Hello,

Our crews carry heavy instruments by hand between plots on farms and campuses. We want a six-wheel, radio-controlled robot platform to carry them instead. We need twelve a year, and it should be a middle-priced machine.

It must carry 113 kg over mown grass, gravel and paving, and reach at least 1.7 m/s. Fully loaded, it has to climb a paved 15-degree ramp at a steady pace, and stay put there if the power goes. It must pass an 800 mm doorway, be no longer than 1,050 mm, and turn round in a 1.6 m aisle. Stones 90 mm high should pass under it between the wheels.

Please keep it under 110 kg empty, because it travels in vans. Loads are lifted on by two people, so the loading height must stay under 520 mm. The instruments change every week, so we need to fix them anywhere along at least 500 mm of its length without drilling.

It works in rain and drives through puddles 100 mm deep. Our chargers and spares are 24 V, and the rated draw is to be 3,024 W. One charge should give an hour's driving on level mown grass. It charges overnight with everything shut, so the battery space must be ventilated to EN 62485-2. We need a stop button on the machine and a stop on the transmitter. With flat batteries, two people must be able to push it.

A small sheet-metal and welding shop will build it. There is no money for dies or moulds, and one welder does all the welding.

Regards

The designer's answer:

**What the ramp and a ridge ask**

The design mass is 97.5 kg, so loaded it weighs 210.5 kg, or 2,065 N.

- Ramp: 2,065 × sin 15° = 534 N, plus 2% rolling drag, gives 574 N. I count four driving wheels, since the upper end pair may lift. Each needs 574 × 0.1525 / 4 = 21.9 N m.
- Ridge: the middle pair may carry everything, 1,032 N a wheel. This loads brackets, shafts and bearings at rest.
- Bumps: half the payload on each of two rail supports, at 3 g, is 1,660 N a support. With 81% of the weight on the middle pair, 3 g is 2,509 N a wheel.

**Choosing the layout**

| Question | Taken | Alternative | Why it loses |
|---|---|---|---|
| Steering | Sides driven at different speeds | Steered end wheels | The gearbox reaches 147.5 mm inboard of the wheel's middle and must swing too; four pivots and actuators more |
| Wheel heights | Middle pair 9 mm lower, no suspension | All level | Level end wheels carry two thirds of the weight and scrub sideways in every turn |
| Motors | Upright, outside the hull | Lying along it at axle height | Brush ends would sit about 116 mm off the ground; upright, they start at 346 mm |
| Hull | Welded 5 mm aluminium | 2 mm steel | 15.7 against 13.5 kg/m², with a fifth of the plate stiffness (210 × 2³ against 70 × 5³) |

With the payload centred on the rails and the platform's own mass taken as central, the centre of mass lies 113 × 112 / 210.5 = 60 mm behind the middle axle. The rear pair then carries 60 / 317.5 = 19%. The price is that the platform rocks by 1.6° either way on a hard floor.

**A drive that also carries the wheel**

I buy six 24 V, 320 W wheelchair gearmotors, in left and right hands. Each has a 32:1 gearbox, a brake and a freewheel clutch.

| Demand at one wheel | Needed | Available |
|---|---|---|
| Paved ramp, steady | 21.9 N m | 25 N m rated |
| Pivot turn on concrete | about 29 N m, estimate to be tested | 45 N m peak, for seconds |
| Holding on the ramp | 20.4 N m | 2 × 32 = 64 N m brake |
| Outer bearing, 6203 | 1,032 × 140 / 69 = 2.1 kN | about 4.7 kN static |
| 17 mm shaft at that bearing | 1,032 × 71 = 73 N m, 152 MPa | fatigue limit to be had from the maker |

The wheel hangs directly on the gearbox shaft, which saves separate axle bearings. Tyres of 305 × 104 mm at 317.5 mm pitch stand 12.6 mm apart. Spares must therefore be ordered by inflated size, 309 × 108 mm at most.

**Hanging a gearmotor on 5 mm plate**

Each gearbox bolts to an upright bracket with six M6 screws. The ridge load gives 1,032 × 164.5 = 170 N m at the hull side. On the bracket's 77 mm high section there, that is 34 MPa, against about 90 MPa for weld-softened 5052. The load also acts 51 mm to one side of the plate. A flat plate alone would see about 82 MPa in torsion, where some 50 MPa is allowable, so the bracket gets a bent top flange and a slanted gusset.

The gusset is the lowest point. Its weld is 108 mm above the ground.

**A loading surface above the motors**

End motors reach 424.5 mm, so two 25 mm T-slot rails sit with their tops at 453.5 mm. They are 560 mm long and accept fixings anywhere along the slots. Six inverted-V stands carry them. A 1,660 N load acting 11.5 mm off the wall gives 21 MPa over 30 mm of welded height.

The rails stand 265 mm apart, so the 244 mm wide lid lifts out between them. Instruments over it must come off first.

**Keeping rain out and letting gas out**

The lid squeezes a foam ring from 5 to 3.3 mm on a welded ledge. Screws go into closed nuts outside the ring, and three drains empty the gap round the lid. Three low hooded vents in the right wall and three high ones in the left give 850 mm² each way. Charging 45 Ah, which an hour's driving asks for, needs 604 mm², where two a side would give only 567. With all of them in one wall, EN 62485-2 would ask for 2 m between inlet and outlet. The insect mesh in their 26 × 12 mm mouths must leave 65% open.

**Current and stopping**

Six motors at 21 A draw 126 A, or 3,024 W. This passes a 135 A breaker, 35 mm² cable, a main switch and a contactor. Each side takes 63 A from a 75 A controller channel.

Two 12 V, 35 Ah lead batteries weigh 21.6 kg. Lithium would be lighter, but its protection would have to pass the 240 A peak, at a higher price.

The stop button, the transmitter's stop or a connected charger opens the contactor and sets the brakes. Only the start button restores power. Motor cables enter through glands, run along the walls outside the hatch, and end in keyed plugs.

**Pieces for a dozen a year**

| Pieces | Material | Process | What it asks of the shape |
|---|---|---|---|
| Walls, brackets, gussets | 5052-H32, 5 mm | Laser, bend, weld | 6.5 mm inside radius |
| Floor, roof, ends, ledge | 5052-H32, 5 mm | Laser, weld | All but the ledge reach mid-wall, leaving a weld groove |
| Lid | 5052-H32, 4 mm | Laser | 2 mm gap for weld pull |
| Stands, bearers, tray, backplate | 5052-H32, 3 mm | Laser, bend; all but the backplate welded | 4 mm inside radius |
| Battery strap | 5052-H32, 5 mm | Laser, bend | Feet bent before legs |
| Rails | 6063-T6 | Bought profile, sawn, drilled, anodised | Key holes over the screws |
| Hubs | C45 | Turned, milled, broached, drilled, zinc plated | Bore and keyway for the 17 mm shaft |
| Gasket, strap pads; battery mat | Foam; EPDM | Cut | Flat sheet |
| Brake board | FR4 | Etched, soldered | A different plug type for each job |
| Gearmotors, tyres, rims, batteries, controller | – | Bought | – |

None of this needs a die or mould of our own.

**Building and servicing it**

The hull is welded lying on its roof, so the torch reaches the ledge before the floor closes it. Brackets, gussets and stands follow on a jig. The ledge is drilled to the lid's pattern after welding. Twelve a year leave the one welder a month for each hull.

The backplate is built up aside and lowered through the hatch. Contactor, switches and glands come next, then gearmotors, wheels and batteries. The rails slide on last and are tightened through their key holes. The 197 mm batteries pass the 204 mm hatch by their handles.

**Check against the brief**

Larger batteries are not yet in the model that follows, and this holds up its release. They are counted below at 21.6 × 10 / 35 = 6 kg more, which adds 3% to the loaded weight.

| Target | Verdict |
|---|---|
| 113 kg payload | Rail stands: met by calculation, 21 of 90 MPa. Shafts and bearings: missed at 3 g, with 5.1 kN on a 4.7 kN bearing and 369 MPa in the shaft; they must be larger, unless measured bumps are milder. Brackets: 84 of 90 MPa in bending at 3 g; torsion has to be added, the plate thickened if need be, and the result to be tested |
| 1.7 m/s | Met: 1.92 m/s at 120 rpm |
| Paved 15° ramp, and holding there | Climbing: met while four wheels share, 22.5 of 25 N m; to be tested with the weight mostly on the middle pair, as when climbing rear first, which could ask up to 45 N m there, the motors' peak for seconds. Question to the buyer: may it always climb front first? If not, it may need stronger gearmotors, and with them a rated draw above 3,024 W. Holding: met, 64 N m a brake against 41.9 even on two wheels |
| 800 mm door; 1,050 mm length | Met: 702 and 940 mm; 706 and 944 with the largest tyres |
| 1.6 m aisle | Met: under 1.45 m, even turning midway between middle and rear axles |
| 90 mm stones | Met: 107 mm when rocked, which leaves 17 mm for the tyres to give under load |
| Under 110 kg | Met as drawn: 97.5 kg design mass; about 104 kg with the larger batteries, to be checked once they are chosen |
| Loading height under 520 mm | Met: 453.5 mm level, 465 mm at the raised end |
| 500 mm of free fixing | Met: 560 mm |
| 100 mm puddles | Met in still water: gearboxes start at 117 mm, which leaves 17 mm for the tyres to give. Driving through: not shown, as water can pile up by 1.92² / 19.6 = 0.19 m; the gearmotors' sealing has to be confirmed, and the low vents, whose mouths are 187 mm above the ground, tested and shielded if water gets in |
| Rain | To be tested |
| 24 V, 3,024 W | Met by the motors; brakes and contactor add 3.4 A, or 82 W, and the buyer must say if the rating includes them |
| One hour on grass | Missed by calculation, and to be tested: at 8% drag about 24 A with brakes and contactor, nominally 1.4 h, but at that rate lead batteries give only about 60%, so 21 / 24 = 0.9 h. It needs 45 Ah: with the extra weight it draws about 24.6 A, and 45 × 0.6 / 24.6 = 1.1 h when new, but 0.9 h aged to 80%; capacity, case and mass have to be worked out for it |
| EN 62485-2 | Area: met by calculation, since 45 Ah needs 470 × 45 / 35 = 604 mm² and three vents give 850, or 3 × 26 × 12 × 0.65 = 608 through their mesh, if its maker confirms the 65%. Placing: met, with inlets and outlets in opposite walls; the air exchange is to be tested. Sparks: open, as the contacts of buttons, main switch, breaker, contactor and relays lie nearer to the batteries than 28.8 × ∛8 × ∛45 = 205 mm, or 372 mm if a battery's six cells vent together; they must be moved or sealed. Overnight: 27 Ah at 4 A takes 6.8 h, plus a finishing stage to be timed |
| Two stops | Provided in the wiring, but the transmitter isn't in the model yet; to be tested |
| Pushing by hand | Force: met, since with six freewheel levers up, 8% drag on grass is 170 N loaded, or 85 N a person. On a slope: not to be pushed, since freewheeling also disconnects the brakes, and chocks can't stop it while it rolls; a label on the hull near each lever allows freewheeling on level ground only, as on powered wheelchairs. Fetching it off a ramp stays open: the buyer may need spare batteries or a winch |
| Middle price | Not costed; parts and hours have to be priced before release |

Weak spots still open:

- On grass at 15° each of four wheels needs about 27 N m, so such climbs must be short.
- Long pivot turns on concrete overload the motors. Their maker must say how long they bear either load, and the current limit be set to suit.
- There are no encoders, so the platform can't correct its own course.

design.py (build123d, millimetres) builds the pieces and their assembly, and ends with product, the parts list, where each made piece names the folder of its shop programs. Its other words: bodies: what moves as one, the first standing still; joins: how the copies of a body hold; joints: a tree, each at 0 in the pose drawn; holds_by: the pair that keeps a setting, or hand, or load; couples: gears, screws, belts and cables; followers: pushed along until they touch; rolls: how it runs on the floor; springs: their two ends; cables: drawn only; order: each copy with the way it comes from, and how far; show: about six seconds of the product at work; along: threaded on before the wire is fixed; carries: the load of its use; yearly: how many are made in a year; spec: the ratings, loads, sizes and flows of such a product; turn: leaves its place by turning; drives: what moves each axis; tools: tool points with their payload; unit: two parts of one bought reducer or screw. Part 1 of 4:

FILE: design.py
"""Six-wheel skid-steer load carrier: a welded aluminium hull, six upright wheelchair gearmotors, turf tyres and two payload rails."""
import functools
import math

from build123d import *


# Running gear. The front is at -x, so the left side is at -y.
LEFT, RIGHT = -1, 1
TYRE_R, TYRE_W, TYRE_GROWTH = 152.5, 104, 4  # inflated, on its narrow rim; and how much larger or wider a tyre may come
AXLE_PITCH = 317.5
AXLE_DROP = 9  # the middle pair sits lower, so the end tyres scrub lightly in a pivot turn
AXLE_Z = TYRE_R + AXLE_DROP
WHEEL_Y = 298
VALVE_ANGLES = (195, 180, 217.5)  # front, middle, rear

# Hull
PLATE, PLATE_R = 5, 6.5
SHEET, SHEET_R = 3, 4
EDGE_BREAK = 0.4  # chamfer on the cut edges that hands meet: lid, roof opening, hatch and rail ends
HULL_FRONT, HULL_REAR = -378, 393
HULL_BOTTOM, HULL_TOP = 173, 408
HULL_Y = 133.5  # outer face of a side wall
RIB_OUT, RIB_FLAT = 16, 79  # the rib has flanks at 45 degrees
HULL_X, HULL_Z = (HULL_FRONT + HULL_REAR) / 2, (HULL_BOTTOM + HULL_TOP) / 2
HULL_INSIDE = HULL_REAR - HULL_FRONT - 2 * PLATE
RIB_Y, WALL_MID = HULL_Y + RIB_OUT, HULL_Y - PLATE / 2
FLOOR_Z = HULL_BOTTOM + PLATE
GLAND_XS, GLAND_Z, GLAND_HOLE = (-295, 30, 250), 374, 16.5
CONTACTOR_X, CONTACTOR_Z, CONTACTOR_PITCH, SEAL_WASHER_T = 251, 284.5, 72, 2
STOP_X, START_X, CHARGE_X, SWITCH_X = -218, 100, 134, 200  # controls in the right wall, above the tyres
AERIAL_X, AERIAL_THREAD_L = 95, 15  # on the right rib; wall and nut leave 8 mm of thread for the SMA plug
BREAKER_X, BREAKER_PITCH, BREAKER_FACE, BREAKER_R, BREAKER_PLAY = 203, 62, (48, 38), 4, 0.5  # in the right rib, reset from outside
# Three inlets low in the right wall and three outlets high in the left, 850 mm2 each way; 12 cells of 45 Ah on charge need 604 (EN 62485-2)
INLETS_AT, OUTLETS_AT = [(160, 204), (205, 204), (250, 204)], [(-116, 377), (-40, 377), (116, 377)]
BREATHER_THREAD, BREATHER_BORE, BREATHER_HOOD = 25, 19, (30, 16)
WARNING_SIZE, WARNING_T, WARNING_X, WARNING_Y = (50, 35), 0.5, 139, 110  # on the ribs, x behind the front and middle axles, seen between the tyres; and on the rear end plate
PANEL_HOLE, START_HOLE, CHARGE_HOLE, AERIAL_HOLE, BREATHER_HOLE = 22.3, 19.2, 16.2, 6.6, 25.5
M3_CLEAR, M4_CLEAR, M6_CLEAR, M8_CLEAR = 3.4, 4.5, 6.6, 9
FILLET_WELD, CORNER_WELD, WELD_CROWN, STAND_WELD_L = 4.5, 3, 1, 42  # radii of the beads, and how far an end plate's bead stands proud
WELD_TOE = 0.3  # the line where that bead runs into walls, floor and roof; their cut edges melt into it

# Lid: it lies in the roof, on a gasket on a ledge
LID_X, LID_L, LID_W, LID_R, LID_T = 63, 624, 244, 4, 4
LID_GAP = 2  # allows for the pull of the welds
LID_SCREWS = [(i * 301, j * 114) for i in (-1, 0, 1) for j in (-1, 1)]
LID_HOLE, LEDGE_LAP, HATCH = 5, 13, (592, 204)
DRAIN_XS, DRAIN_D = (-180, 5, 280), 3  # they empty the gap round the lid to the right side
GASKET_T, GASKET_W, GASKET_IN = 5, 6.5, 0.5  # squeezed 1.7 mm (34%) at the screws, so it still bears where the welded ledge sags 1.5
LID_NUT_HOLE, LID_NUT_HEAD = 6, 3.3  # closed M4 rivet nuts; their heads limit the gasket's squeeze
LEDGE_TOP = HULL_TOP - PLATE

# Rails: 25 mm T-slot profile, slot 6
RAIL, RAIL_L, RAIL_X, RAIL_Y = 25, 560, -168, 145
SLOT_W, SLOT_LIP, SLOT_ROOM, RAIL_CORE, RAIL_WEB, RAIL_BORE, RAIL_EDGE = 6.2, 2, 14, 8.6, 2, 4.2, 1.5
RAIL_LINE_PITCH, RAIL_LINE_R = 15, 0.6  # two fine grooves in each face
KEY_HOLE, CLINCH_HOLE, RAIL_SCREW_L = 5, 6.4, 8  # a hexagon key reaches each screw through the rail; M5 clinch nuts
STAND_XS, STAND_TOP = (-116, 116, 348), 428.5
STAND_SEAT, STAND_LEG, STAND_SPLAY = 36, 65, 25
STAND_W, STAND_FOOT_W, STAND_TAPER = 24, 7, 52

# Gearbox brackets; x and z from the axle
MOUNT_X = 48.5
MOUNT_YS, MOUNT_ZS = (193.5, 231), (-29.5, 24.5, 78.5)  # the gearmotor's six M6 holes
LEVER_Y, LEVER_Z, PLUG_Z, ACCESS_D = 173.5, -8, 57.5, 22
BRACKET_FOOT, BRACKET_TOP, BRACKET_Y = -38.5, 102, 238
FLANGE_BACK, FLANGE_HORN, FLANGE_GAP = -56, 8, 2.5
GUSSET_TOP_Y, GUSSET_KNEE_Y, GUSSET_TOE_Y, GUSSET_BACK = 126, 149, 195, -43
GUSSET_Z = BRACKET_FOOT - PLATE / 2  # it hangs under the bracket's edge, 3 mm clear of the gearbox, and is welded from outside only

# Wheels; z outward from the joint of the rim halves
RIM_T, RIM_R, RIM_Z = 1.6, 83, 47
BEAD_R = 76.2  # bead of a tyre for a 6 inch rim
WELL_R0, WELL_R1, WELL_Z, RIM_BEND = 61, 67, 41, 3
SEAT_Z = 35  # inner edge of the bead seat
FLANGE_SLOPE = (RIM_Z - RIM_T / 2 - WELL_Z) / (RIM_R - WELL_R1)
RIM_BORE, RIM_PILOT, BOLT_R = 26.5, 32, 41
SPIDER_R0, SPIDER_R1, SPIDER_H = 23, 56.5, 2
POCKET_R0, POCKET_R1, POCKET_W0, POCKET_W1 = 29, 52.5, 13, 36
HUB_ANGLES, RIM_ANGLES = (30, 150, 270), (90, 210, 330)
VALVE_R, VALVE_Z, VALVE_TOP = 50, 7, 36
VALVE_D, VALVE_THREAD, VALVE_PITCH, VALVE_THREAD_L = 6, 7.7, 0.794, 7  # Schrader 8V1
TREAD_ROWS, CROSS_GROOVE, RING_GROOVE, ZIGZAG, TREAD_STEP = 58, 3.6, 2.4, 2, 12
TREAD = [(TYRE_R, 0), (136.5, 46), (123, 50.5)]  # crown, shoulder, and where the blocks end on the sidewall
SHOULDER_R, MOULD_LINE_R = 128, 0.5
CARCASS = [(148, 0), (134, 41)]
SIDEWALL = [(119, 50.5), (106, TYRE_W / 2), (RIM_R + 0.5, RIM_Z - RIM_T / 2 * (1 + math.hypot(1, FLANGE_SLOPE)) + 0.5 * FLANGE_SLOPE)]
TYRE_WALL, TUBE_WALL = 4, 1.2
SHAFT_D, KEY_DEPTH, KEYWAY_TO, KEY_Y = 17, 3, 10.8, 268  # DIN 6885 keyways
PARALLEL_KEY_B, PARALLEL_KEY_H, PARALLEL_KEY_L, PARALLEL_KEY_CHAMFER = 5, 5, 25, 0.3
HUB_Y, HUB_D, HUB_FLANGE_D, HUB_FLANGE_T, HUB_FILLET = 244, 36, 98, 6, 3
HUB_SPIGOT_D, HUB_SPIGOT_H, HUB_RECESS_D, HUB_RECESS = 31.8, 1.5, 26, 6.4
HUB_NOTCH, HUB_CHAMFER = 20, 0.5  # the notches clear the heads of the rim bolts
HUB_FACE_Y = WHEEL_Y - RIM_T
HUB_L, WASHER_Y, WASHER_T = HUB_FACE_Y - HUB_Y, HUB_FACE_Y - HUB_RECESS, 4
SHAFT_TIP = 307

# Gearmotor; x and z from the axle. Worm 5:40 and spur gears 12:48 make 32:1.
SPUR_M, PINION_TEETH, GEAR_TEETH, SPUR_SHIFT, GEAR_Y, GEAR_W = 1.25, 12, 48, 0.3, 180, 14
WORM_M, WORM_STARTS, WORM_TEETH, WORM_D, WORM_L, WORM_WHEEL_W = 1.18, 5, 40, 13.5, 26, 11
LAY_ANGLE, LAY_D = 75, 8
LAY_X, LAY_Z = (SPUR_M * (PINION_TEETH + GEAR_TEETH) / 2 * f(math.radians(LAY_ANGLE)) for f in (math.cos, math.sin))
MOTOR_X, MOTOR_Y = LAY_X - (WORM_M * WORM_TEETH + WORM_D) / 2, 203
CASE_YS = (150.5, 161, 165, 221, 241)  # cover's bosses, cover, joint, end wall, outer face
CASE_R, LAY_CASE_R, CASE_WALL = 35.5, 29.5, 3
CASE_SCREWS = [(-33, -20), (-22, 50), (14, 70), (31, -26)]
CASE_TOP, CASE_FLANGE, CASE_FLANGE_T, FLANGE_SCREW_PITCH, FLANGE_SEAM = 89, 74, 9, 63, 0.6
MOTOR_D, MOTOR_BORE, BAND_Z, COVER_Z, MOTOR_TOP = 72, 65, 194, 220, 263
BRUSH_Z, BRUSH_BOSS_D, BRUSH_OUT, CAP_D = 206, 24, 43, 19
BOSS_BLEND, BLANK_PAD_W, BLANK_PAD_OUT = 1.5, 18, 0.5  # the blank pad is the cable boss of the other hand
RELIEF_ANGLE, RELIEF_Z, RELIEF_OUT = 45, 203, 45
ROTOR_D, STACK_Z, STACK_L, END_TURNS, SLOTS, TIE_R = 50, 112, 62, 12, 12, 28.5
COMMUTATOR_D, COMMUTATOR_Z, COMMUTATOR_L = 24, 196, 17
BRAKE_Z, BRAKE_D, BRAKE_H = 226, 60, 29
BEARINGS = {"6203": (17, 40, 12), "6003": (17, 35, 10), "6000": (10, 26, 8), "608": (8, 22, 7)}
OUTER_BEARING_Y, INNER_BEARING_Y, LAY_BEARING_YS, WORM_BEARING_Z, TOP_BEARING_Z = 221, 153, (158, 221), 76, 215
WORM_SEAL_Z, SLEEVE_D = 67, 22
CLUTCH_Y, CLUTCH_D, CLUTCH_ROOT, CLUTCH_BORE, CAM_THROW, DOG_H, SPRING_SEAT = 168, 38, 32, 20, 3.5, 3, 7
CAM_D, CAM_X, CAM_PIN, CAM_SQUARE = 12, 20, 4.5, 7
HANDLE_X, HANDLE_HUB_L, HANDLE_BEND_X, HANDLE_ANGLE, HANDLE_L, GRIP_L = 52, 19, 79, 58, 27, 15
HANDLE_HUB_R, HANDLE_PLAY, SET_SCREW_X = 6.5, 0.05, 58
COVER_SCREW_Y = 26

# Inside the hull
BATTERY_W, BATTERY_L, BATTERY_H, BATTERY_GAP, BATTERY_X = 132, 197, 160, 0.5, -60  # U1 case; the pair's middle
POST_X, POST_Y, POST_H, POST_COLLAR_D = 45, 78, 12, 22
CARRY_W, CARRY_L, CARRY_BAR, CARRY_PLAY = 128, 58, 8, 0.5  # the battery's folding handle
BOOT_H, BOOT_L, BOOT_WALL, BOOT_GRIP = 24.5, 34, 1.5, 0.2
TRAY_W, TRAY_H, MAT_T, MAT_IN = 200, 30, 5, 5
PAD_L, PAD_T, PAD_SQUEEZE, PAD_X = 70, 10, 3.5, 90  # about 300 N on each battery; the strap gives 1 mm of the squeeze
STRAP_W, STRAP_SPAN, STRAP_HOLE_X, STRAP_HOLE_Y, STRAP_TOE = 60, 266, 162, 18, 11
STRAP_FLOAT = 5  # under the strap's feet: its screws draw it down on any case from 156 to 164 high
RIVET_HOLE, RIVET_HEAD_D, RIVET_HEAD_T = 7, 10, 1  # M5 rivet nuts
DECK_HOLE, DECK_SCREW_L, STRAP_SCREW_L = 7, 20, 30  # the holes allow for bearers welded 1 mm out of place
BEARER_W, BEARER_H, BEARER_L, BACKPLATE_HOLE_Y = 44, 24, 240, 85
BEARER_XS = (BATTERY_X - STRAP_HOLE_X, BATTERY_X + STRAP_HOLE_X, 305)
POSTS = [(POST_X, j * POST_Y, BATTERY_H) for j in (-1, 1)]
BATTERY_PAIR = 2 * BATTERY_W + BATTERY_GAP
BATTERY_Z = FLOOR_Z + SHEET + MAT_T
POST_Z, SEAT_TOP = BATTERY_Z + BATTERY_H + POST_H, FLOOR_Z + BEARER_H + RIVET_HEAD_T
STRAP_Z = SEAT_TOP + STRAP_FLOAT
BACKPLATE_X0, BACKPLATE_X1, BACKPLATE_W, BACKPLATE_NOTCH, SHELF_X, SHELF_H = 82, 366, 196, (116, 68), 320, 72
DECK_Z, SHELF_Z = SEAT_TOP + SHEET, SEAT_TOP + SHELF_H
SOCKET_X, SOCKET_YS, SOCKET_HOLE, SOCKET_DOWN, PLUG_UP = 338, (80, 48, 16), 21.3, 23, 50  # front, middle and rear motor
CONTROLLER_X, CONTROLLER_SIZE, CONTROLLER_HOLES, WAY_PITCH, WAY_H = 160, (76, 89), (64, 81), 12, 14
BLOCK_X, BLOCK_W, BAR_FACE, POLE_PITCH, OUTLET_PITCH, BLOCK_HOLE_Y = 272, 44, 20, 36, 10, 81
BLOCK_H, CLAMP_X, BLADE_PITCH, BLADE = 26, 14.5, 9.2, (5.2, 0.65, 7.5)  # ATO blades
MOTOR_FUSE_SIZE, FEED_FUSE_SIZE, HOLDER_SIZE, HOLDER_X = (20, 6, 20), (19, 5, 12.5), (24, 10, 12), 26
FUSE_YS = [side * 1.5 * POLE_PITCH + j * OUTLET_PITCH for side in (LEFT, RIGHT) for j in (-1, 0, 1)]
STUD_D, STUD_PITCH, STUD_L, STUD_NUT = 8, 28, 16, (13, 6.8)
BREAKER_DEEP, SWITCH_DEEP, SWITCH_BODY, BAYONET_Z, CONTACTOR_DEEP, EAR_T = 48, 32, (56, 38), -4, 46, 3
START_BARREL, START_HEAD, START_HEAD_H, START_BUTTON, START_RAISE, START_TRAVEL = 19, 22, 2, 14.5, 3, 2.5
START_THREAD_L, START_DEPTH, START_TAB_L, START_TAB_PITCH, START_NUT, START_NUT_H, START_PANEL = 16, 30, 7, 4.75, 22, 3, 2
CHARGE_NECK, CHARGE_BACK, CHARGE_PIN_R, CHARGE_CAP_L = 15, 12, 3.2, 6
RECEIVER_AT, RECEIVER_SIZE, RADIO_RELAY_AT, RADIO_RELAY_SIZE = (101, -57), (21, 40, 15), (160, 72), (30, 21, 15)
BOARD_AT, BOARD_SIZE, BOARD_HOLES, BOARD_T, BOARD_R, BOARD_HOLE = (176, -73), (110, 50), (102, 42), 1.6, 2, 3.2
HEXAGON_STANDOFF_M, HEXAGON_STANDOFF_L, HEXAGON_STANDOFF_AF = 3, 10, 5.5
BOARD_PLUGS = {"charge": (38, 17), "supply": (15, 17), "stop": (4.5, 17), "start": (-6, 19), "radio": (-15, 19), "left": (-29, 19), "right": (-39, 19), "coil": (46, -6)}
BRAKE_PLUGS = [(-12 + 10 * k, -19) for k in range(6)]
STOP_PLUG_PITCH = 5  # JST NV
LUG_L, LUG_W, LUG_T, LUG_D, LUG_PLAY, TAB_T = 31, 16, 2.4, 10.6, 0.4, 0.8  # 35 mm2 ring terminal, and the thin tabs that share a stud with one
DIODE_SIZE = (40, 14, 8)
SPRING_WASHER, STUD_WASHER = (6.1, 11.8, 1.6), (8.1, 14.8, 2)  # DIN 127 B
CLIP_XS, CLIP_ROOM, CLIP_PAD = (-165, -5, 158), (8, 23), 20
LOOM_Z, LOOM_YS = 348, (115, 107.5, 122.5)  # front cable, middle and rear cables, thin leads: all outside the hatch, clear of the batteries' way

UP = (Align.CENTER, Align.CENTER, Align.MIN)
DOWN = (Align.CENTER, Align.CENTER, Align.MAX)
SET_SCREW = Plane((HANDLE_HUB_R, 0, SET_SCREW_X), x_dir=(0, 0, 1), z_dir=(1, 0, 0)).location
KEY_SEAT = Plane((SHAFT_D / 2 - KEY_DEPTH, 0, KEY_Y), x_dir=(0, 0, 1), z_dir=(1, 0, 0))


def polar(r, degrees):
    return r * math.cos(math.radians(degrees)), r * math.sin(math.radians(degrees))


def nearest(shapes, point):
    return min(shapes, key=lambda shape: (shape.center() - Vector(point)).length)


def across(y):
    """The plane at y whose own x and y are the product's x and z; it faces -y."""
    return Plane.XZ.offset(-y)


def bent_section(line, t, r):
    """Section of a strip t thick whose middle follows line, bent with the inside radius r."""
    points = [Vector(p) for p in line]
    ways = [(b - a).normalized() for a, b in zip(points, points[1:])]
    corners = list(zip([ways[0], *ways], [*ways, ways[-1]]))
    mitres = [Vector(0, 0, 1).cross(a + b) * (t / 2 / (1 + a.dot(b))) for a, b in corners]
    with BuildSketch() as section:
        Polygon(*[p + m for p, m in zip(points, mitres)], *[p - m for p, m in zip(points, mitres)][::-1], align=None)
        for p, m, (a, b) in list(zip(points, mitres, corners))[1:-1]:
            turn = math.copysign(1, a.cross(b).Z)
            fillet(nearest(section.vertices(), p + m * turn), r)
            fillet(nearest(section.vertices(), p - m * turn), r + t)
    return section.sketch


def turned(*profile):
    """A solid of revolution about z, from its (r, z) corners."""
    with BuildPart() as part:
        with BuildSketch(Plane.XZ):
            Polygon(*profile, align=None)
        revolve(axis=Axis.Z)
    return part.part


def sleeve(bore, d, length):
    return turned((bore / 2, 0), (d / 2, 0), (d / 2, length), (bore / 2, length))


def hexagon(flats, z, height):
    """A hexagon with its corners turned off."""
    corner, edge = flats / math.sqrt(3), flats / 22
    with BuildPart() as part:
        with BuildSketch(Plane.XY.offset(z)):
            RegularPolygon(flats / 2, 6, major_radius=False)
        extrude(amount=height)
        add(turned((0, z), (0.49 * flats, z), (corner + 0.1, z + edge), (corner + 0.1, z + height - edge), (0.49 * flats, z + height), (0, z + height)), mode=Mode.INTERSECT)
    return part.part


def handed(part, side):
    """The right-hand piece, or its mirror image for the left side."""
    return part if side == RIGHT else mirror(part, Plane.XZ)


# ---------------------------------------------------------------- hull

def wall_line(beyond=0):
    """The middle of the right wall as (y, z) from the hull's centre, running on by beyond at both ends."""
    end = (HULL_TOP - HULL_BOTTOM) / 2 - PLATE + beyond
    upper = [(WALL_MID + RIB_OUT, RIB_FLAT / 2), (WALL_MID, RIB_FLAT / 2 + RIB_OUT), (WALL_MID, end)]
    return [(y, -z) for y, z in upper[::-1]] + upper


def side_wall(side, holes, windows=()):
    """A ribbed wall with the three gland holes, further holes (x, z, d), and the breaker's window at each x of windows."""
    with BuildPart() as wall:
        with BuildSketch(Plane.YZ):
            add(bent_section([(side * y, z) for y, z in wall_line()], PLATE, PLATE_R))
        extrude(amount=HULL_INSIDE / 2, both=True)
        with BuildSketch(Plane.XZ):
            for x, z, d in [(x, GLAND_Z, GLAND_HOLE) for x in GLAND_XS] + holes:
                with Locations((x - HULL_X, z - HULL_Z)):
                    Circle(d / 2)
            for x in windows:
                with Locations((x - HULL_X, 0)):
                    RectangleRounded(*[size + BREAKER_PLAY for size in BREAKER_FACE], BREAKER_R)
        extrude(amount=2 * RIB_Y, both=True, mode=Mode.SUBTRACT)
    return wall.part


def make_left_wall():
    return side_wall(LEFT, [(CONTACTOR_X + i * CONTACTOR_PITCH / 2, CONTACTOR_Z, M6_CLEAR) for i in (-1, 1)] + [(x, z, BREATHER_HOLE) for x, z in OUTLETS_AT])


def make_right_wall():
    controls = [(x, GLAND_Z, d) for x, d in ((STOP_X, PANEL_HOLE), (START_X, START_HOLE), (CHARGE_X, CHARGE_HOLE), (SWITCH_X, PANEL_HOLE))]
    in_rib = [(AERIAL_X, HULL_Z, AERIAL_HOLE)] + [(BREAKER_X + i * BREAKER_PITCH / 2, HULL_Z, M4_CLEAR) for i in (-1, 1)]
    return side_wall(RIGHT, controls + in_rib + [(x, z, BREATHER_HOLE) for x, z in INLETS_AT], [BREAKER_X])


def hull_section(grow=0):
    """The outline through the middle of walls, floor and roof, made larger by grow."""
    edge = wall_line(PLATE / 2)
    with BuildSketch() as outline:
        Polygon(*edge, *[(-y, z) for y, z in edge[::-1]], align=None)
        fillet([v for v in outline.vertices() if abs(v.Y) < RIB_FLAT], PLATE_R + PLATE / 2)
        if grow:
            offset(amount=grow)
    return outline.sketch


def make_end_plate():
    """It reaches the middle of walls, floor and roof, which leaves a groove for the outside corner weld."""
    with BuildPart() as plate:
        extrude(hull_section(), amount=PLATE)
    return plate.part


def make_floor():
    with BuildPart() as floor:
        Box(HULL_INSIDE, 2 * WALL_MID, PLATE, align=UP)
    return floor.part


def roof_blank():
    with BuildPart() as roof:
        with BuildSketch():
            Rectangle(HULL_INSIDE, 2 * WALL_MID)
            with Locations((LID_X - HULL_X, 0)):
                RectangleRounded(LID_L + 2 * LID_GAP, LID_W + 2 * LID_GAP, LID_R + LID_GAP, mode=Mode.SUBTRACT)
        extrude(amount=PLATE)
    return roof.part


def drains():
    """Through the roof's right edge and its weld; x is from the hull's middle and z from the roof's underside."""
    return [Solid.make_cylinder(DRAIN_D / 2, HULL_Y, Plane((x - HULL_X, 0, PLATE / 2), z_dir=(0, 1, 0))) for x in DRAIN_XS]


def make_roof():
    with BuildPart() as roof:
        add(roof_blank())
        chamfer(roof.faces().sort_by(Axis.Z)[-1].inner_wires()[0].edges(), EDGE_BREAK)
        add(drains(), mode=Mode.SUBTRACT)
    return roof.part


def ledge_blank():
    with BuildPart() as ledge:
        with BuildSketch():
            Rectangle(LID_L + 2 * LEDGE_LAP, 2 * (HULL_Y - PLATE))
            RectangleRounded(*HATCH, LID_R, mode=Mode.SUBTRACT)
        extrude(amount=PLATE)
    return ledge.part


def make_ledge():
    """A frame under the roof, from wall to wall and back to the rear end plate; its holes are drilled after welding, to match the lid"""
    with BuildPart() as ledge:
        add(ledge_blank())
        chamfer([edge for face in ledge.faces().filter_by(Plane.XY) for edge in face.inner_wires()[0].edges()], EDGE_BREAK)
        with Locations(*LID_SCREWS):
            Hole(LID_NUT_HOLE / 2)
    return ledge.part


def lid_blank():
    with BuildPart() as lid:
        with BuildSketch():
            RectangleRounded(LID_L, LID_W, LID_R)
            with Locations(*LID_SCREWS):
                Circle(LID_HOLE / 2, mode=Mode.SUBTRACT)
        extrude(amount=LID_T)
    return lid.part


def make_lid():
    with BuildPart() as lid:
        add(lid_blank())
        chamfer([edge for face in lid.faces().filter_by(Plane.XY) for edge in face.outer_wire().edges()], EDGE_BREAK)
    return lid.part


def make_lid_gasket():
    """One unbroken ring inside the screws"""
    with BuildPart() as gasket:
        with BuildSketch():
            for out, mode in ((GASKET_IN + GASKET_W, Mode.ADD), (GASKET_IN, Mode.SUBTRACT)):
                RectangleRounded(HATCH[0] + 2 * out, HATCH[1] + 2 * out, LID_R + out, mode=mode)
        extrude(amount=GASKET_T)
    return gasket.part


def bracket_line():
    """The middle of a bracket as (x, z): up the gearbox's face, then forward over it."""
    x, z = MOUNT_X + PLATE / 2, BRACKET_TOP - PLATE / 2
    return [(x, BRACKET_FOOT), (x, z), (FLANGE_BACK, z)]


def gusset_line(drop):
    """The middle of a gusset as (y, z): its upper edge touches the floor."""
    top = HULL_BOTTOM - AXLE_Z + drop
    lean = math.atan2(GUSSET_KNEE_Y - GUSSET_TOP_Y, top - GUSSET_Z)
    return [(GUSSET_TOP_Y, top - PLATE / 2 * math.sin(lean) - 0.01), (GUSSET_KNEE_Y, GUSSET_Z), (GUSSET_TOE_Y, GUSSET_Z)]


def rib_foot(drop):
    """Height above the axle at which the rib's outer face ends."""
    return HULL_Z - AXLE_Z + drop - RIB_FLAT / 2 - PLATE / 2 * math.tan(math.radians(22.5))


@functools.cache
def bracket(drop):
    """The right-hand bracket for an axle that lies drop below the end axles."""
    floor, bend, rib = HULL_BOTTOM - AXLE_Z + drop, BRACKET_TOP - PLATE - PLATE_R, rib_foot(drop)
    flank = min(bend, rib) - (rib - RIB_OUT)
    with BuildPart() as part:
        with BuildSketch(across(BRACKET_Y)):
            add(bent_section(bracket_line(), PLATE, PLATE_R))
        extrude(amount=BRACKET_Y - GUSSET_TOP_Y)
        with BuildSketch(Plane.YZ) as hull_side:  # follows the gusset, the lower wall and the rib
            Polygon((GUSSET_KNEE_Y, BRACKET_FOOT), (GUSSET_TOP_Y, floor), (HULL_Y, floor), (HULL_Y, rib - RIB_OUT), (HULL_Y + flank, min(bend, rib)),
                    (RIB_Y, bend), (RIB_Y, BRACKET_TOP), (0, BRACKET_TOP), (0, BRACKET_FOOT), align=None)
            fillet(nearest(hull_side.vertices(), (HULL_Y, rib - RIB_OUT)), PLATE_R)
            with Locations(*[(y, z) for y in MOUNT_YS for z in MOUNT_ZS]):
                Circle(M6_CLEAR / 2)
            with Locations((LEVER_Y, LEVER_Z), (LEVER_Y, PLUG_Z)):
                Circle(ACCESS_D / 2)
        extrude(amount=BRACKET_TOP, both=True, mode=Mode.SUBTRACT)
        with BuildSketch(Plane.XY.offset(BRACKET_TOP)):  # the flange is open to the front and hugs the motor
            with Locations((MOTOR_X - MOTOR_D / 2, MOTOR_Y)):
                SlotCenterToCenter(MOTOR_D, MOTOR_D + 2 * FLANGE_GAP)
            with Locations((FLANGE_HORN, MOTOR_Y)):
                Rectangle(MOTOR_D, MOTOR_D, align=(Align.MAX, Align.MIN))
        extrude(amount=-PLATE, mode=Mode.SUBTRACT)
    return part.part


def make_left_end_bracket():
    return handed(bracket(0), LEFT)


def make_right_end_bracket():
    return handed(bracket(0), RIGHT)


def make_left_middle_bracket():
    return handed(bracket(AXLE_DROP), LEFT)


def make_right_middle_bracket():
    return handed(bracket(AXLE_DROP), RIGHT)


def gusset(drop):
    with BuildPart() as part:
        with BuildSketch(Plane.YZ):
            add(bent_section(gusset_line(drop), PLATE, PLATE_R))
        extrude(amount=(MOUNT_X - GUSSET_BACK) / 2, both=True)
    return part.part


def make_end_gusset():
    return gusset(0)


def make_middle_gusset():
    return gusset(AXLE_DROP)


def stand_line():
    """The middle of a rail stand as (x, z) from its seat."""
    down, out = polar(STAND_LEG, STAND_SPLAY)
    half = [(STAND_SEAT / 2, -SHEET / 2), (STAND_SEAT / 2 + out, -SHEET / 2 - down)]
    return [(-x, z) for x, z in half[::-1]] + half


def make_rail_stand():
    """An inverted V whose edge at y = 0 is welded to the wall."""
    foot_x, foot_z = stand_line()[-1]
    down, out = polar(1, STAND_SPLAY)
    with BuildPart() as stand:
        with BuildSketch(across(STAND_W)):
            add(bent_section(stand_line(), SHEET, SHEET_R))
        extrude(amount=STAND_W)
        for end in (-1, 1):
            up_the_leg = Vector(-end * out, 0, down)
            with BuildSketch(Plane((end * foot_x, 0, foot_z), x_dir=up_the_leg, z_dir=up_the_leg.cross(Vector(0, 1, 0)))):
                Polygon((0, STAND_FOOT_W), (STAND_TAPER, STAND_W), (0, STAND_W), align=None)
            extrude(amount=SHEET, both=True, mode=Mode.SUBTRACT)
        with Locations((0, RAIL_Y - HULL_Y, 0)):
            Hole(CLINCH_HOLE / 2)
    return stand.part


def rail_section():
    face, web = RAIL / 2, RAIL_WEB / math.sqrt(2)
    half = [(face, SLOT_W / 2), (face - SLOT_LIP, SLOT_W / 2), (face - SLOT_LIP, SLOT_ROOM / 2), (SLOT_ROOM / 2 + web, SLOT_ROOM / 2), (RAIL_CORE / 2, RAIL_CORE / 2 - web)]
    with BuildSketch() as section:
        RectangleRounded(RAIL, RAIL, RAIL_EDGE)
        with PolarLocations(0, 4):
            Polygon(*half, *[(x, -y) for x, y in half[::-1]], align=None, mode=Mode.SUBTRACT)
        with PolarLocations(face, 4):
            with GridLocations(0, RAIL_LINE_PITCH, 1, 2):
                Circle(RAIL_LINE_R, mode=Mode.SUBTRACT)
        Circle(RAIL_BORE / 2, mode=Mode.SUBTRACT)
    return section.sketch


def make_rail():
    with BuildPart() as envelope:  # its chamfers break the sawn ends on all four faces
        Box(RAIL_L, RAIL, RAIL, align=(Align.MIN, Align.CENTER, Align.CENTER))
        chamfer(envelope.edges().filter_by(Axis.X, reverse=True), EDGE_BREAK)
    with BuildPart() as rail:
        with BuildSketch(Plane.YZ):
            add(rail_section())
        extrude(amount=RAIL_L)
        add(envelope.part, mode=Mode.INTERSECT)
        with Locations(*[(x - RAIL_X, 0, 0) for x in STAND_XS]):
            Hole(KEY_HOLE / 2)
    return rail.part


# ---------------------------------------------------------------- weld beads; their ripples and the beads inside the hull are not drawn

def bead(r, *route):
    """A run of weld metal with rounded ends, along the corners of route."""
    with BuildPart() as run:
        with BuildLine() as path:
            FilletPolyline(*route, radius=PLATE_R)
        with BuildSketch(Plane(path.wire() @ 0, z_dir=path.wire() % 0)):
            Circle(r)
        sweep(path=path.wire())
        fillet(run.faces().filter_by(GeomType.PLANE).edges(), r - 1)
    return run.part


def make_end_weld():
    """It fills the groove round an end plate and laps over the plate's edge."""
    with BuildPart() as weld:
        extrude(hull_section(PLATE / 2), amount=PLATE + WELD_CROWN)
        fillet(weld.faces().sort_by(Axis.Z)[-1].edges(), PLATE / 2 - 0.1)
        chamfer(weld.faces().sort_by(Axis.Z)[0].edges(), WELD_TOE)
        add(make_end_plate(), mode=Mode.SUBTRACT)
        extrude(hull_section(-WELD_CROWN), amount=2 * PLATE, mode=Mode.SUBTRACT)
    return weld.part


def make_side_weld():
    """The dressed corner weld between a wall and the roof or floor, drawn for the roof's right edge."""
    with BuildPart() as weld:
        with BuildSketch(Plane.YZ) as section:
            with Locations((WALL_MID, 0)):
                Rectangle(PLATE / 2, PLATE, align=(Align.MIN, Align.MIN))
            fillet(nearest(section.vertices(), (HULL_Y, PLATE)), PLATE / 2 - 0.1)
        extrude(amount=HULL_INSIDE / 2, both=True)
    return weld.part


def make_drained_weld():
    with BuildPart() as weld:
        add(make_side_weld())
        add(drains(), mode=Mode.SUBTRACT)
    return weld.part


@functools.cache
def bracket_weld(drop):
    """Along the right-hand bracket's flange, down its rear face, and on round the outer corner of its gusset."""
    x, floor, rib = MOUNT_X + PLATE, HULL_BOTTOM - AXLE_Z + drop, rib_foot(drop)
    down_the_rib = [(x, RIB_Y, rib)] if rib < BRACKET_TOP - PLATE - PLATE_R else []
    with BuildPart() as weld:
        add(bead(FILLET_WELD, (FLANGE_BACK, RIB_Y, BRACKET_TOP), (x, RIB_Y, BRACKET_TOP), *down_the_rib, (x, HULL_Y, rib - RIB_OUT), (x, HULL_Y, floor), (x, GUSSET_TOP_Y - CORNER_WELD, floor)))
        add(bead(CORNER_WELD, *[(MOUNT_X + PLATE / 2, y, z) for y, z in gusset_line(drop)]))
        extrude(Plane.YZ * Pos(0, HULL_Z - AXLE_Z + drop) * hull_section(PLATE / 2), amount=BRACKET_TOP, both=True, mode=Mode.SUBTRACT)
        add(bracket(drop), mode=Mode.SUBTRACT)
        with Locations((MOUNT_X, 0, BRACKET_TOP)):  # none of it reaches into the gearbox's room
            Box(BRACKET_Y, BRACKET_Y, BRACKET_Y, align=(Align.MAX, Align.MIN, Align.MAX), mode=Mode.SUBTRACT)
    return weld.part


def make_left_end_weld():
    return handed(bracket_weld(0), LEFT)


def make_right_end_weld():
    return handed(bracket_weld(0), RIGHT)


def make_left_middle_weld():
    return handed(bracket_weld(AXLE_DROP), LEFT)


def make_right_middle_weld():
    return handed(bracket_weld(AXLE_DROP), RIGHT)


def make_stand_weld():
    """A fillet along z, between the faces x = 0 and y = 0."""
    with BuildPart() as weld:
        with BuildSketch(Plane.XZ):
            SlotOverall(STAND_WELD_L, 2 * FILLET_WELD, rotation=90)
            split(bisect_by=Plane.YZ)
        revolve(axis=Axis.Z, revolution_arc=90)
    return weld.part


# ---------------------------------------------------------------- wheels

def make_hub():
    """The rim bears on z = 0; the bore and keyway fit the gearmotor's 17 mm shaft."""
    bore, recess, spigot, flange, boss, c = SHAFT_D / 2, HUB_RECESS_D / 2, HUB_SPIGOT_D / 2, HUB_FLANGE_D / 2, HUB_D / 2, HUB_CHAMFER
    with BuildPart() as hub:
        with BuildSketch(Plane.XZ) as profile:
            Polygon((bore, -HUB_L), (boss, -HUB_L), (boss, -HUB_FLANGE_T), (flange, -HUB_FLANGE_T), (flange, 0), (spigot, 0), (spigot, HUB_SPIGOT_H),
                    (recess, HUB_SPIGOT_H), (recess, -HUB_RECESS), (bore, -HUB_RECESS), align=None)
            fillet(nearest(profile.vertices(), (boss, -HUB_FLANGE_T)), HUB_FILLET)
            chamfer([nearest(profile.vertices(), p) for p in ((bore, -HUB_L), (boss, -HUB_L), (flange, -HUB_FLANGE_T), (flange, 0), (spigot, HUB_SPIGOT_H))], c)
        revolve(axis=Axis.Z)
        with BuildSketch():
            Rectangle(KEYWAY_TO, PARALLEL_KEY_B, align=(Align.MIN, Align.CENTER))
            with Locations(*[polar(BOLT_R, a) for a in HUB_ANGLES]):
                Circle(M8_CLEAR / 2)
            with PolarLocations(BOLT_R + HUB_NOTCH / 2, len(RIM_ANGLES), RIM_ANGLES[0]):
                SlotCenterToCenter(HUB_NOTCH, HUB_NOTCH)
        extrude(amount=-HUB_L, mode=Mode.SUBTRACT)
    return hub.part


def rim_line(bore):
    t = RIM_T / 2
    return [(bore / 2, t), (WELL_R0, t), (WELL_R1, WELL_Z), (RIM_R, RIM_Z - t)]


def rim_half(bore):
    with BuildPart() as rim:
        with BuildSketch(Plane.XZ):
            add(bent_section(rim_line(bore), RIM_T, RIM_BEND))
            with Locations((BEAD_R, SEAT_Z + 1)):  # the 6 inch bead seat stands behind the flange as a hoop
                Rectangle(RIM_T, WELL_Z + (BEAD_R - RIM_T - WELL_R1) * FLANGE_SLOPE - SEAT_Z - 1, align=(Align.MAX, Align.MIN))
        revolve(axis=Axis.Z)
        with Locations(*[polar(BOLT_R, a) for a in HUB_ANGLES + RIM_ANGLES]):
            Hole(M8_CLEAR / 2)
    return rim.part


def make_inner_rim():
    return rim_half(RIM_PILOT)


def spider(inset):
    """The raised field of the outer rim half, with a pocket round each bolt."""
    with BuildSketch() as pocket:
        Polygon((POCKET_R0 - inset, -POCKET_W0 / 2 - inset), (POCKET_R1 - 4 + inset, -POCKET_W1 / 2 - inset), (POCKET_R1 + inset, 0),
                (POCKET_R1 - 4 + inset, POCKET_W1 / 2 + inset), (POCKET_R0 - inset, POCKET_W0 / 2 + inset), align=None)
        fillet(pocket.vertices(), 4 + inset)
    with BuildSketch() as field:
        Circle(SPIDER_R1 - inset)
        Circle(SPIDER_R0 + inset, mode=Mode.SUBTRACT)
        with PolarLocations(0, 6, HUB_ANGLES[0]):
            add(pocket.sketch, mode=Mode.SUBTRACT)
    return field.sketch


def make_outer_rim():
    with BuildPart() as rim:
        add(rim_half(RIM_BORE))
        extrude(spider(0), amount=RIM_T + SPIDER_H)
        fillet(rim.faces().filter_by(Plane.XY).filter_by_position(Axis.Z, RIM_T + SPIDER_H / 2, RIM_T + 2 * SPIDER_H).edges(), SPIDER_H / 2)
        extrude(spider(RIM_T), amount=SPIDER_H, mode=Mode.SUBTRACT)
        with BuildSketch():  # valve slot
            with Locations((VALVE_R + 4, 0)):
                SlotOverall(28, 10)
        extrude(amount=VALVE_Z + 5, mode=Mode.SUBTRACT)
    return rim.part


def flipped(points):
    return [(r, -z) for r, z in points]


def tyre_room(inset):
    """Section of the air room between carcass and rim, made smaller by inset."""
    wall = TYRE_WALL + inset
    crown, shoulder, side = (CARCASS[0][0] - wall, 0), (CARCASS[1][0] - 0.8 * wall - 1, CARCASS[1][1] - 0.8 * wall - 1), (SIDEWALL[1][0], SIDEWALL[1][1] - wall)
    bead, well = (BEAD_R + 2 + inset, SEAT_Z - inset), [(WELL_R1 + 1.5 + inset, SEAT_Z - 3 - inset), (WELL_R0 + 2 + inset, 0)]
    with BuildSketch() as room:
        with BuildLine():
            ThreePointArc(shoulder, crown, *flipped([shoulder]))
            ThreePointArc(shoulder, side, bead)
            ThreePointArc(*flipped([shoulder, side, bead]))
            Polyline(bead, *well, *flipped([well[0], bead]))
        make_face()
    return room.sketch


def tread_block(first, last):
    """Plan of a block between two steps of the zigzag, as (round the tyre, across it); steps -4 and 4 are the shoulders."""
    def corner(step, edge):
        if abs(step) == 4:
            return edge * (math.pi * SHOULDER_R / TREAD_ROWS - CROSS_GROOVE / 2), math.copysign(SIDEWALL[1][1], step)
        z = step * TREAD_STEP + RING_GROOVE / 2 * ((step == first) - (step == last))
        r = TYRE_R - (TYRE_R - TREAD[1][0]) * (z / TREAD[1][1]) ** 2
        return edge * (math.pi * r / TREAD_ROWS - CROSS_GROOVE / 2) + ZIGZAG * (-1) ** (step % 2), z
    steps = range(first, last + 1)
    return [corner(s, 1) for s in steps] + [corner(s, -1) for s in steps[::-1]]


def make_tyre():
    """Turf tread: zigzag rows of five and of four blocks in turn."""
    heel = [SIDEWALL[2], (BEAD_R, SIDEWALL[2][1] - (SIDEWALL[2][0] - BEAD_R) * FLANGE_SLOPE), (BEAD_R, SEAT_Z + 1), (BEAD_R + TYRE_WALL, SEAT_Z - 2), (BEAD_R + TYRE_WALL, 0)]
    sunk = [(r - 1.5, max(z - 1, 0)) for r, z in (*CARCASS, SIDEWALL[0])]
    with BuildPart() as band:
        with BuildSketch(Plane.XZ):
            with BuildLine():
                ThreePointArc(TREAD[1], TREAD[0], *flipped(TREAD[1:2]))
                ThreePointArc(sunk[1], sunk[0], *flipped(sunk[1:2]))
                for half in (list, flipped):
                    Polyline(*half([*TREAD[1:], sunk[2], sunk[1]]))
            make_face()
            with Locations(TREAD[0]):  # the mould's parting line
                Circle(MOULD_LINE_R, mode=Mode.SUBTRACT)
        revolve(axis=Axis.Z, revolution_arc=90)
    blocks = []
    for row, cuts in enumerate(((-4, -3, -1, 1, 3, 4), (-4, -2, 0, 2, 4))):
        for first, last in zip(cuts, cuts[1:]):
            with BuildPart() as block:
                with BuildSketch(Plane.YZ.rotated((0, 0, 45))):
                    Polygon(*tread_block(first, last), align=None)
                extrude(amount=TYRE_R + 1)
                add(band.part, mode=Mode.INTERSECT)
            blocks += [block.part.rotate(Axis.Z, (row + k) * 360 / TREAD_ROWS - 45, transform=True) for k in range(0, TREAD_ROWS, 2)]
    with BuildPart() as tyre:
        with BuildSketch(Plane.XZ):
            with BuildLine():
                ThreePointArc(CARCASS[1], CARCASS[0], *flipped(CARCASS[1:]))
                for half in (list, flipped):
                    Line(*half([CARCASS[1], SIDEWALL[0]]))
                    ThreePointArc(*half(SIDEWALL))
                    Polyline(*half(heel))
            make_face()
            with Locations(SIDEWALL[1], *flipped(SIDEWALL[1:2])):  # kerb rib
                Circle(1)
            add(tyre_room(0), mode=Mode.SUBTRACT)
        revolve(axis=Axis.Z)
        add(blocks, clean=False)
    return tyre.part


def make_inner_tube():
    with BuildPart() as tube:
        with BuildSketch(Plane.XZ):
            add(tyre_room(0))
            add(tyre_room(TUBE_WALL), mode=Mode.SUBTRACT)
        revolve(axis=Axis.Z)
        with Locations(Location((VALVE_R, 0, VALVE_Z), (0, 90, 0))):  # passage of the valve
            Cylinder(VALVE_D / 2, WELL_R1 + 4 - VALVE_R, align=UP, mode=Mode.SUBTRACT)
    return tube.part


def make_valve():
    with BuildPart() as valve:
        with BuildLine(Plane.XZ) as path:
            FilletPolyline((WELL_R1, VALVE_Z), (VALVE_R, VALVE_Z), (VALVE_R, VALVE_TOP), radius=6)
        with BuildSketch(Plane.YZ.offset(WELL_R1)):
            with Locations((0, VALVE_Z)):
                Circle(VALVE_D / 2)
                Circle(VALVE_D / 4, mode=Mode.SUBTRACT)
        sweep(path=path.wire())
        with Locations((VALVE_R, 0, VALVE_TOP - VALVE_THREAD_L)):
            add(sleeve(VALVE_D - 1, VALVE_THREAD, VALVE_THREAD_L))
    return valve.part


def make_valve_cap():
    return turned((VALVE_THREAD / 2, -6), (4.8, -6), (4.8, 3), (3.6, 5), (0, 5), (0, 0), (VALVE_THREAD / 2, 0))


def make_parallel_key_key():
    with BuildPart() as key:
        with BuildSketch():
            SlotOverall(PARALLEL_KEY_L, PARALLEL_KEY_B)
        extrude(amount=PARALLEL_KEY_H)
        chamfer(key.faces().sort_by(Axis.Z)[0].edges() + key.faces().sort_by(Axis.Z)[-1].edges(), PARALLEL_KEY_CHAMFER)
    return key.part


def make_axle_washer():
    return sleeve(10.5, 25, WASHER_T)


# ---------------------------------------------------------------- the parts of a bought gearmotor

def gear_section(module, teeth, shift=0, backlash=0.1, turn=0):
    """Involute teeth of 20 degrees; one points to turn."""
    pitch, pressure = module * teeth / 2, math.radians(20)
    base, tip, root = pitch * math.cos(pressure), pitch + module * (1 + shift), pitch - module * (1.25 - shift)

    def half(r):
        roll = math.acos(min(base / r, 1))
        return math.degrees((math.pi / 2 + 2 * shift * math.tan(pressure) - backlash / module) / teeth + math.tan(pressure) - pressure - math.tan(roll) + roll)

    return toothed(teeth, (root, pitch, tip), half, turn)


def toothed(teeth, radii, half, turn):
    """An outline whose teeth are half(r) degrees thick to each side, at the root, pitch and tip radii."""
    with BuildSketch() as section:
        with BuildLine():
            for k in range(teeth):
                a = turn + k * 360 / teeth
                rise, fall = ([polar(r, a + way * half(r)) for r in radii] for way in (-1, 1))
                ThreePointArc(*rise)
                ThreePointArc(rise[2], polar(radii[2], a), fall[2])
                ThreePointArc(*fall[::-1])
                Line(fall[0], polar(radii[0], a + 360 / teeth - half(radii[0])))
        make_face()
    return section.sketch


def case_section(inset):
    with BuildSketch() as section:
        Circle(CASE_R - inset)
        with Locations((LAY_X, LAY_Z)):
            Circle(LAY_CASE_R - inset)
        if not inset:
            with Locations(*CASE_SCREWS):
                Circle(7)
    return section.sketch


def flange_screws():
    return [(MOTOR_X + i * FLANGE_SCREW_PITCH / 2, MOTOR_Y + j * FLANGE_SCREW_PITCH / 2) for i in (-1, 1) for j in (-1, 1)]


def seat(x, z, d, y0, y1):
    """A round room along y."""
    return Solid.make_cylinder(d / 2, y1 - y0, Plane((x, y0, z), z_dir=(0, 1, 0)))

@functools.cache
def gear_housing():
    _, _, joint, wall, outer = CASE_YS
    with BuildPart() as housing:
        with BuildSketch(across(wall + CASE_WALL)):
            add(case_section(0))
        extrude(amount=wall + CASE_WALL - joint)
        add([seat(0, 0, 50, wall, outer), seat(LAY_X, LAY_Z, 30, wall, wall + 11)])
        with BuildSketch(Plane.YZ.offset(MOUNT_X)):  # mounting ribs, and the bosses of lever and plug
            with Locations(*[(sum(MOUNT_YS) / 2, z) for z in MOUNT_ZS]):
                SlotCenterToCenter(MOUNT_YS[1] - MOUNT_YS[0], 12)
            with Locations((MOUNT_YS[0], MOUNT_ZS[1]), (MOUNT_YS[1], MOUNT_ZS[1])):
                Rectangle(5, MOUNT_ZS[2] - MOUNT_ZS[0])
            with Locations((LEVER_Y, LEVER_Z), (LEVER_Y, PLUG_Z)):
                Circle(LEVER_Y - joint - 0.5)
        extrude(amount=-MOUNT_X + 10)
        with Locations((MOTOR_X, MOTOR_Y, CASE_TOP)):  # worm tower, motor flange and spigot
            add(turned((0, -70), (13, -70), (13, -36), (21, -26), (21, 0), (0, 0)))
            Box(CASE_FLANGE, CASE_FLANGE, CASE_FLANGE_T, align=DOWN)
            add(sleeve(MOTOR_BORE - 3, MOTOR_BORE, 3))
        with BuildSketch(Plane.XY.offset(CASE_TOP - CASE_FLANGE_T / 2)):  # seam between the motor's end shield and the gearbox
            with Locations((MOTOR_X, MOTOR_Y)):
                Rectangle(CASE_FLANGE, CASE_FLANGE)
                Rectangle(CASE_FLANGE - 2 * FLANGE_SEAM, CASE_FLANGE - 2 * FLANGE_SEAM, mode=Mode.SUBTRACT)
        extrude(amount=FLANGE_SEAM, mode=Mode.SUBTRACT)
        with BuildSketch(across(wall)):
            add(case_section(CASE_WALL))
        extrude(amount=wall - joint, mode=Mode.SUBTRACT)
        add([seat(0, 0, BEARINGS["6203"][1], wall, OUTER_BEARING_Y + BEARINGS["6203"][2]), seat(0, 0, 35, wall, outer), seat(LAY_X, LAY_Z, BEARINGS["608"][1], wall, wall + 8),
             *[seat(x, z, 4, joint, joint + 12) for x, z in CASE_SCREWS]], mode=Mode.SUBTRACT)
        with Locations((MOTOR_X, MOTOR_Y, 0)):
            add(turned((0, 21), (9.5, 21), (9.5, WORM_SEAL_Z), (14, WORM_SEAL_Z), (14, WORM_BEARING_Z), (17.5, WORM_BEARING_Z), (17.5, CASE_TOP), (0, CASE_TOP)), mode=Mode.SUBTRACT)
        with Locations(*[(x, y, CASE_TOP) for x, y in flange_screws()]):
            Cylinder(2, 7, align=DOWN, mode=Mode.SUBTRACT)
        with Locations(*[(MOTOR_X + i * TIE_R, MOTOR_Y, CASE_TOP) for i in (-1, 1)]):
            Cylinder(2, 7, align=DOWN, mode=Mode.SUBTRACT)
        with BuildSketch(Plane.YZ.offset(MOUNT_X)):
            with Locations(*[(y, z) for y in MOUNT_YS for z in MOUNT_ZS]):
                Circle(3)
        extrude(amount=-15, mode=Mode.SUBTRACT)
        with BuildSketch(Plane.YZ.offset(MOUNT_X)):
            with Locations((LEVER_Y, LEVER_Z), (LEVER_Y, PLUG_Z)):
                Circle(CAM_D / 2 + 0.03)
        extrude(amount=CAM_X - MOUNT_X, mode=Mode.SUBTRACT)
    return housing.part


@functools.cache
def gear_cover():
    bosses, face, joint, _, _ = CASE_YS
    with BuildPart() as cover:
        with BuildSketch(across(joint)):
            add(case_section(0))
        extrude(amount=joint - face)
        add([seat(0, 0, 42, bosses, face), seat(LAY_X, LAY_Z, 28, LAY_BEARING_YS[0] - CASE_WALL, face)])
        add([seat(0, 0, BEARINGS["6003"][1], INNER_BEARING_Y, joint), seat(0, 0, 26, INNER_BEARING_Y - 0.5, joint), seat(0, 0, CLUTCH_D + 2, joint - 1.5, joint),
             seat(LAY_X, LAY_Z, BEARINGS["608"][1], LAY_BEARING_YS[0], joint), seat(LAY_X, LAY_Z, 15, LAY_BEARING_YS[0] - 0.5, joint),
             *[seat(x, z, M4_CLEAR, face, joint) for x, z in CASE_SCREWS]], mode=Mode.SUBTRACT)
    return cover.part


@functools.cache
def gearbox_screws():
    with BuildPart() as screws:
        with Locations(*[Location((x, CASE_YS[1], z), (90, 0, 0)) for x, z in CASE_SCREWS]):
            add(cap_screw(4, 12))
        with Locations(*[(x, y, CASE_TOP) for x, y in flange_screws()]):
            add(cap_screw(4, 6))
    return screws.part


def make_left_gear_housing():
    return handed(gear_housing(), LEFT)


def make_right_gear_housing():
    return handed(gear_housing(), RIGHT)


def make_left_gear_cover():
    return handed(gear_cover(), LEFT)


def make_right_gear_cover():
    return handed(gear_cover(), RIGHT)


def make_left_gearbox_screws():
    return handed(gearbox_screws(), LEFT)


def make_right_gearbox_screws():
    return handed(gearbox_screws(), RIGHT)


def make_gearbox_plug():
    with BuildPart() as plug:
        add(turned((0, -10), (CAM_D / 2 + 0.03, -10), (CAM_D / 2 + 0.03, 0), (7.5, 0), (7.5, 3), (6.5, 4), (0, 4)))
        with BuildSketch(Plane.XY.offset(4)):
            RegularPolygon(3, 6, major_radius=False)
        extrude(amount=-5, mode=Mode.SUBTRACT)
    return plug.part


def bearing_ring(name, outer):
    """The inner ring of a deep-groove bearing, or its outer ring with the balls."""
    bore, d, w = BEARINGS[name]
    race, ball = (bore + d) / 4, (d - bore) / 7
    with BuildPart() as ring:
        add(sleeve(2 * race + ball, d, w) if outer else sleeve(bore, 2 * race - ball, w))
        with Locations((0, 0, w / 2)):
            if outer:
                with PolarLocations(race, 7):
                    Sphere(ball)
            else:
                Torus(race, ball + 0.03, mode=Mode.SUBTRACT)
    return ring.part


def lip_seal(bore, d, w):
    return turned((bore / 2, 0), (d / 2, 0), (d / 2, w), (d / 2 - 1.5, w), (d / 2 - 1.5, 1.5), (bore / 2 + 1.5, 1.5), (bore / 2 + 1.5, w - 2), (bore / 2, w - 2))


def make_shaft_seal():
    return lip_seal(SLEEVE_D + 0.06, 35, 7)


def make_worm_seal():
    return lip_seal(SHAFT_D + 0.06, 28, 6)


def make_output_shaft():
    """z is the distance from the hull's middle. Flats drive the dog clutch; the end is M10."""
    r, inner, collar, end = SHAFT_D / 2 - 0.01, INNER_BEARING_Y + BEARINGS["6003"][2], GEAR_Y + GEAR_W, WASHER_Y - 1
    with BuildPart() as shaft:
        add(turned((0, INNER_BEARING_Y), (SHAFT_D / 2, INNER_BEARING_Y), (SHAFT_D / 2, inner), (CLUTCH_BORE / 2, inner), (CLUTCH_BORE / 2, collar), (11.5, collar), (11.5, OUTER_BEARING_Y),
                   (SHAFT_D / 2, OUTER_BEARING_Y), (SHAFT_D / 2, HUB_Y), (r, HUB_Y), (r, end - 1), (r - 1, end), (5, end), (5, SHAFT_TIP - 1), (4, SHAFT_TIP), (1.5, SHAFT_TIP), (0, SHAFT_TIP - 2.5)))
        with Locations(*[(0, j * (SHAFT_D / 2 + 2), inner) for j in (-1, 1)]):
            Box(CLUTCH_BORE, 4, GEAR_Y - inner, align=UP, mode=Mode.SUBTRACT)
        with BuildSketch(KEY_SEAT):
            SlotOverall(PARALLEL_KEY_L, PARALLEL_KEY_B)
        extrude(amount=KEY_DEPTH, mode=Mode.SUBTRACT)
    return shaft.part


def make_seal_sleeve():
    return sleeve(SHAFT_D, SLEEVE_D, HUB_Y - OUTER_BEARING_Y - BEARINGS["6203"][2])


def dogs(play):
    with BuildSketch() as section:
        with PolarLocations(13.4, 3):
            Circle(2.2 + play)
    return section.sketch


def make_output_gear():
    with BuildPart() as gear:
        extrude(gear_section(SPUR_M, GEAR_TEETH, -SPUR_SHIFT), amount=GEAR_W)
        Hole(CLUTCH_BORE / 2, 2 * GEAR_W)
        extrude(dogs(0.1), amount=DOG_H + 0.5, mode=Mode.SUBTRACT)
    return gear.part


def make_dog_clutch():
    length, flange, r = GEAR_Y - CLUTCH_Y, LEVER_Y - CLUTCH_Y - CAM_PIN / 2, CLUTCH_D / 2
    with BuildPart() as clutch:
        add(turned((12.5, 0), (r, 0), (r, flange), (CLUTCH_ROOT / 2, flange), (CLUTCH_ROOT / 2, length), (0, length), (0, SPRING_SEAT), (12.5, SPRING_SEAT)))
        extrude(Plane.XY.offset(length) * dogs(0), amount=DOG_H)
        with BuildSketch():
            Circle(CLUTCH_BORE / 2 + 0.04)
            Rectangle(CLUTCH_D, SHAFT_D + 0.08, mode=Mode.INTERSECT)
        extrude(amount=length, mode=Mode.SUBTRACT)
    return clutch.part


def make_clutch_spring():
    return sleeve(20.6, 24, CLUTCH_Y + SPRING_SEAT - INNER_BEARING_Y - BEARINGS["6003"][2])


def make_clutch_cam():
    """Along z from the gearbox's middle; its pin at +x bears on the clutch's flange, and a square takes the handle."""
    with BuildPart() as cam:
        with Locations((0, 0, CAM_X)):
            Cylinder(CAM_D / 2, HANDLE_X - CAM_X, align=UP)
        with Locations((CAM_THROW, 0, CAM_X)):
            Cylinder(CAM_PIN / 2, CAM_X - CLUTCH_ROOT / 2 - 0.3, align=DOWN)
        with Locations((0, 0, HANDLE_X)):
            Box(CAM_SQUARE, CAM_SQUARE, 10, align=UP)
    return cam.part


def make_freewheel_handle():
    out, side = polar(HANDLE_L - 2, HANDLE_ANGLE)
    with BuildPart() as handle:
        with BuildLine(Plane.XZ) as path:
            FilletPolyline((0, HANDLE_X + HANDLE_HUB_L - 2), (0, HANDLE_BEND_X), (side, HANDLE_BEND_X + out), radius=8)
        with BuildSketch(Plane.XY.offset(HANDLE_X + HANDLE_HUB_L - 2)):
            Circle(3)
        sweep(path=path.wire())
        add(turned((0, HANDLE_X), (HANDLE_HUB_R, HANDLE_X), (HANDLE_HUB_R, HANDLE_X + HANDLE_HUB_L - 3), (4, HANDLE_X + HANDLE_HUB_L), (0, HANDLE_X + HANDLE_HUB_L)))
        with Locations((0, 0, HANDLE_X)):
            Box(CAM_SQUARE + HANDLE_PLAY, CAM_SQUARE + HANDLE_PLAY, 11, align=UP, mode=Mode.SUBTRACT)
        with Locations(SET_SCREW):
            Cylinder(1.5, HANDLE_HUB_R, align=DOWN, mode=Mode.SUBTRACT)
    return handle.part


def make_handle_grip():
    return turned((3, -GRIP_L), (4.5, -GRIP_L), (4.5, -1), (3.5, 0), (0, 0), (0, -2), (3, -2))


def make_pinion_shaft():
    """z is the distance from the hull's middle."""
    start, end = LAY_BEARING_YS[0] + BEARINGS["608"][2], LAY_BEARING_YS[1]
    with BuildPart() as shaft:
        add(turned((0, LAY_BEARING_YS[0]), (LAY_D / 2, LAY_BEARING_YS[0]), (LAY_D / 2, start), (6, start), (6, end), (LAY_D / 2, end), (LAY_D / 2, end + BEARINGS["608"][2]), (0, end + BEARINGS["608"][2])))
        extrude(Plane.XY.offset(GEAR_Y - 1) * gear_section(SPUR_M, PINION_TEETH, SPUR_SHIFT), amount=GEAR_W + 2)
        with Locations((5, 0, MOTOR_Y - WORM_WHEEL_W / 2)):  # flat for the worm wheel
            Box(2, 12, end - MOTOR_Y + WORM_WHEEL_W / 2, align=(Align.MIN, Align.CENTER, Align.MIN), mode=Mode.SUBTRACT)
    return shaft.part


def make_worm_wheel():
    twist = math.degrees(WORM_WHEEL_W * WORM_STARTS * WORM_M / WORM_D / (WORM_M * WORM_TEETH / 2))
    section = Plane.XY.offset(-WORM_WHEEL_W / 2) * gear_section(WORM_M, WORM_TEETH, backlash=0.25, turn=180 / WORM_TEETH - twist / 2)
    with BuildPart() as wheel:
        add(Solid.extrude_linear_with_rotation(section.face(), (0, 0, -WORM_WHEEL_W / 2), (0, 0, WORM_WHEEL_W), twist))
        with BuildSketch():
            Circle(6)
            with Locations((6, 0)):
                Rectangle(2, 12, mode=Mode.SUBTRACT)
        extrude(amount=WORM_WHEEL_W, both=True, mode=Mode.SUBTRACT)
    return wheel.part
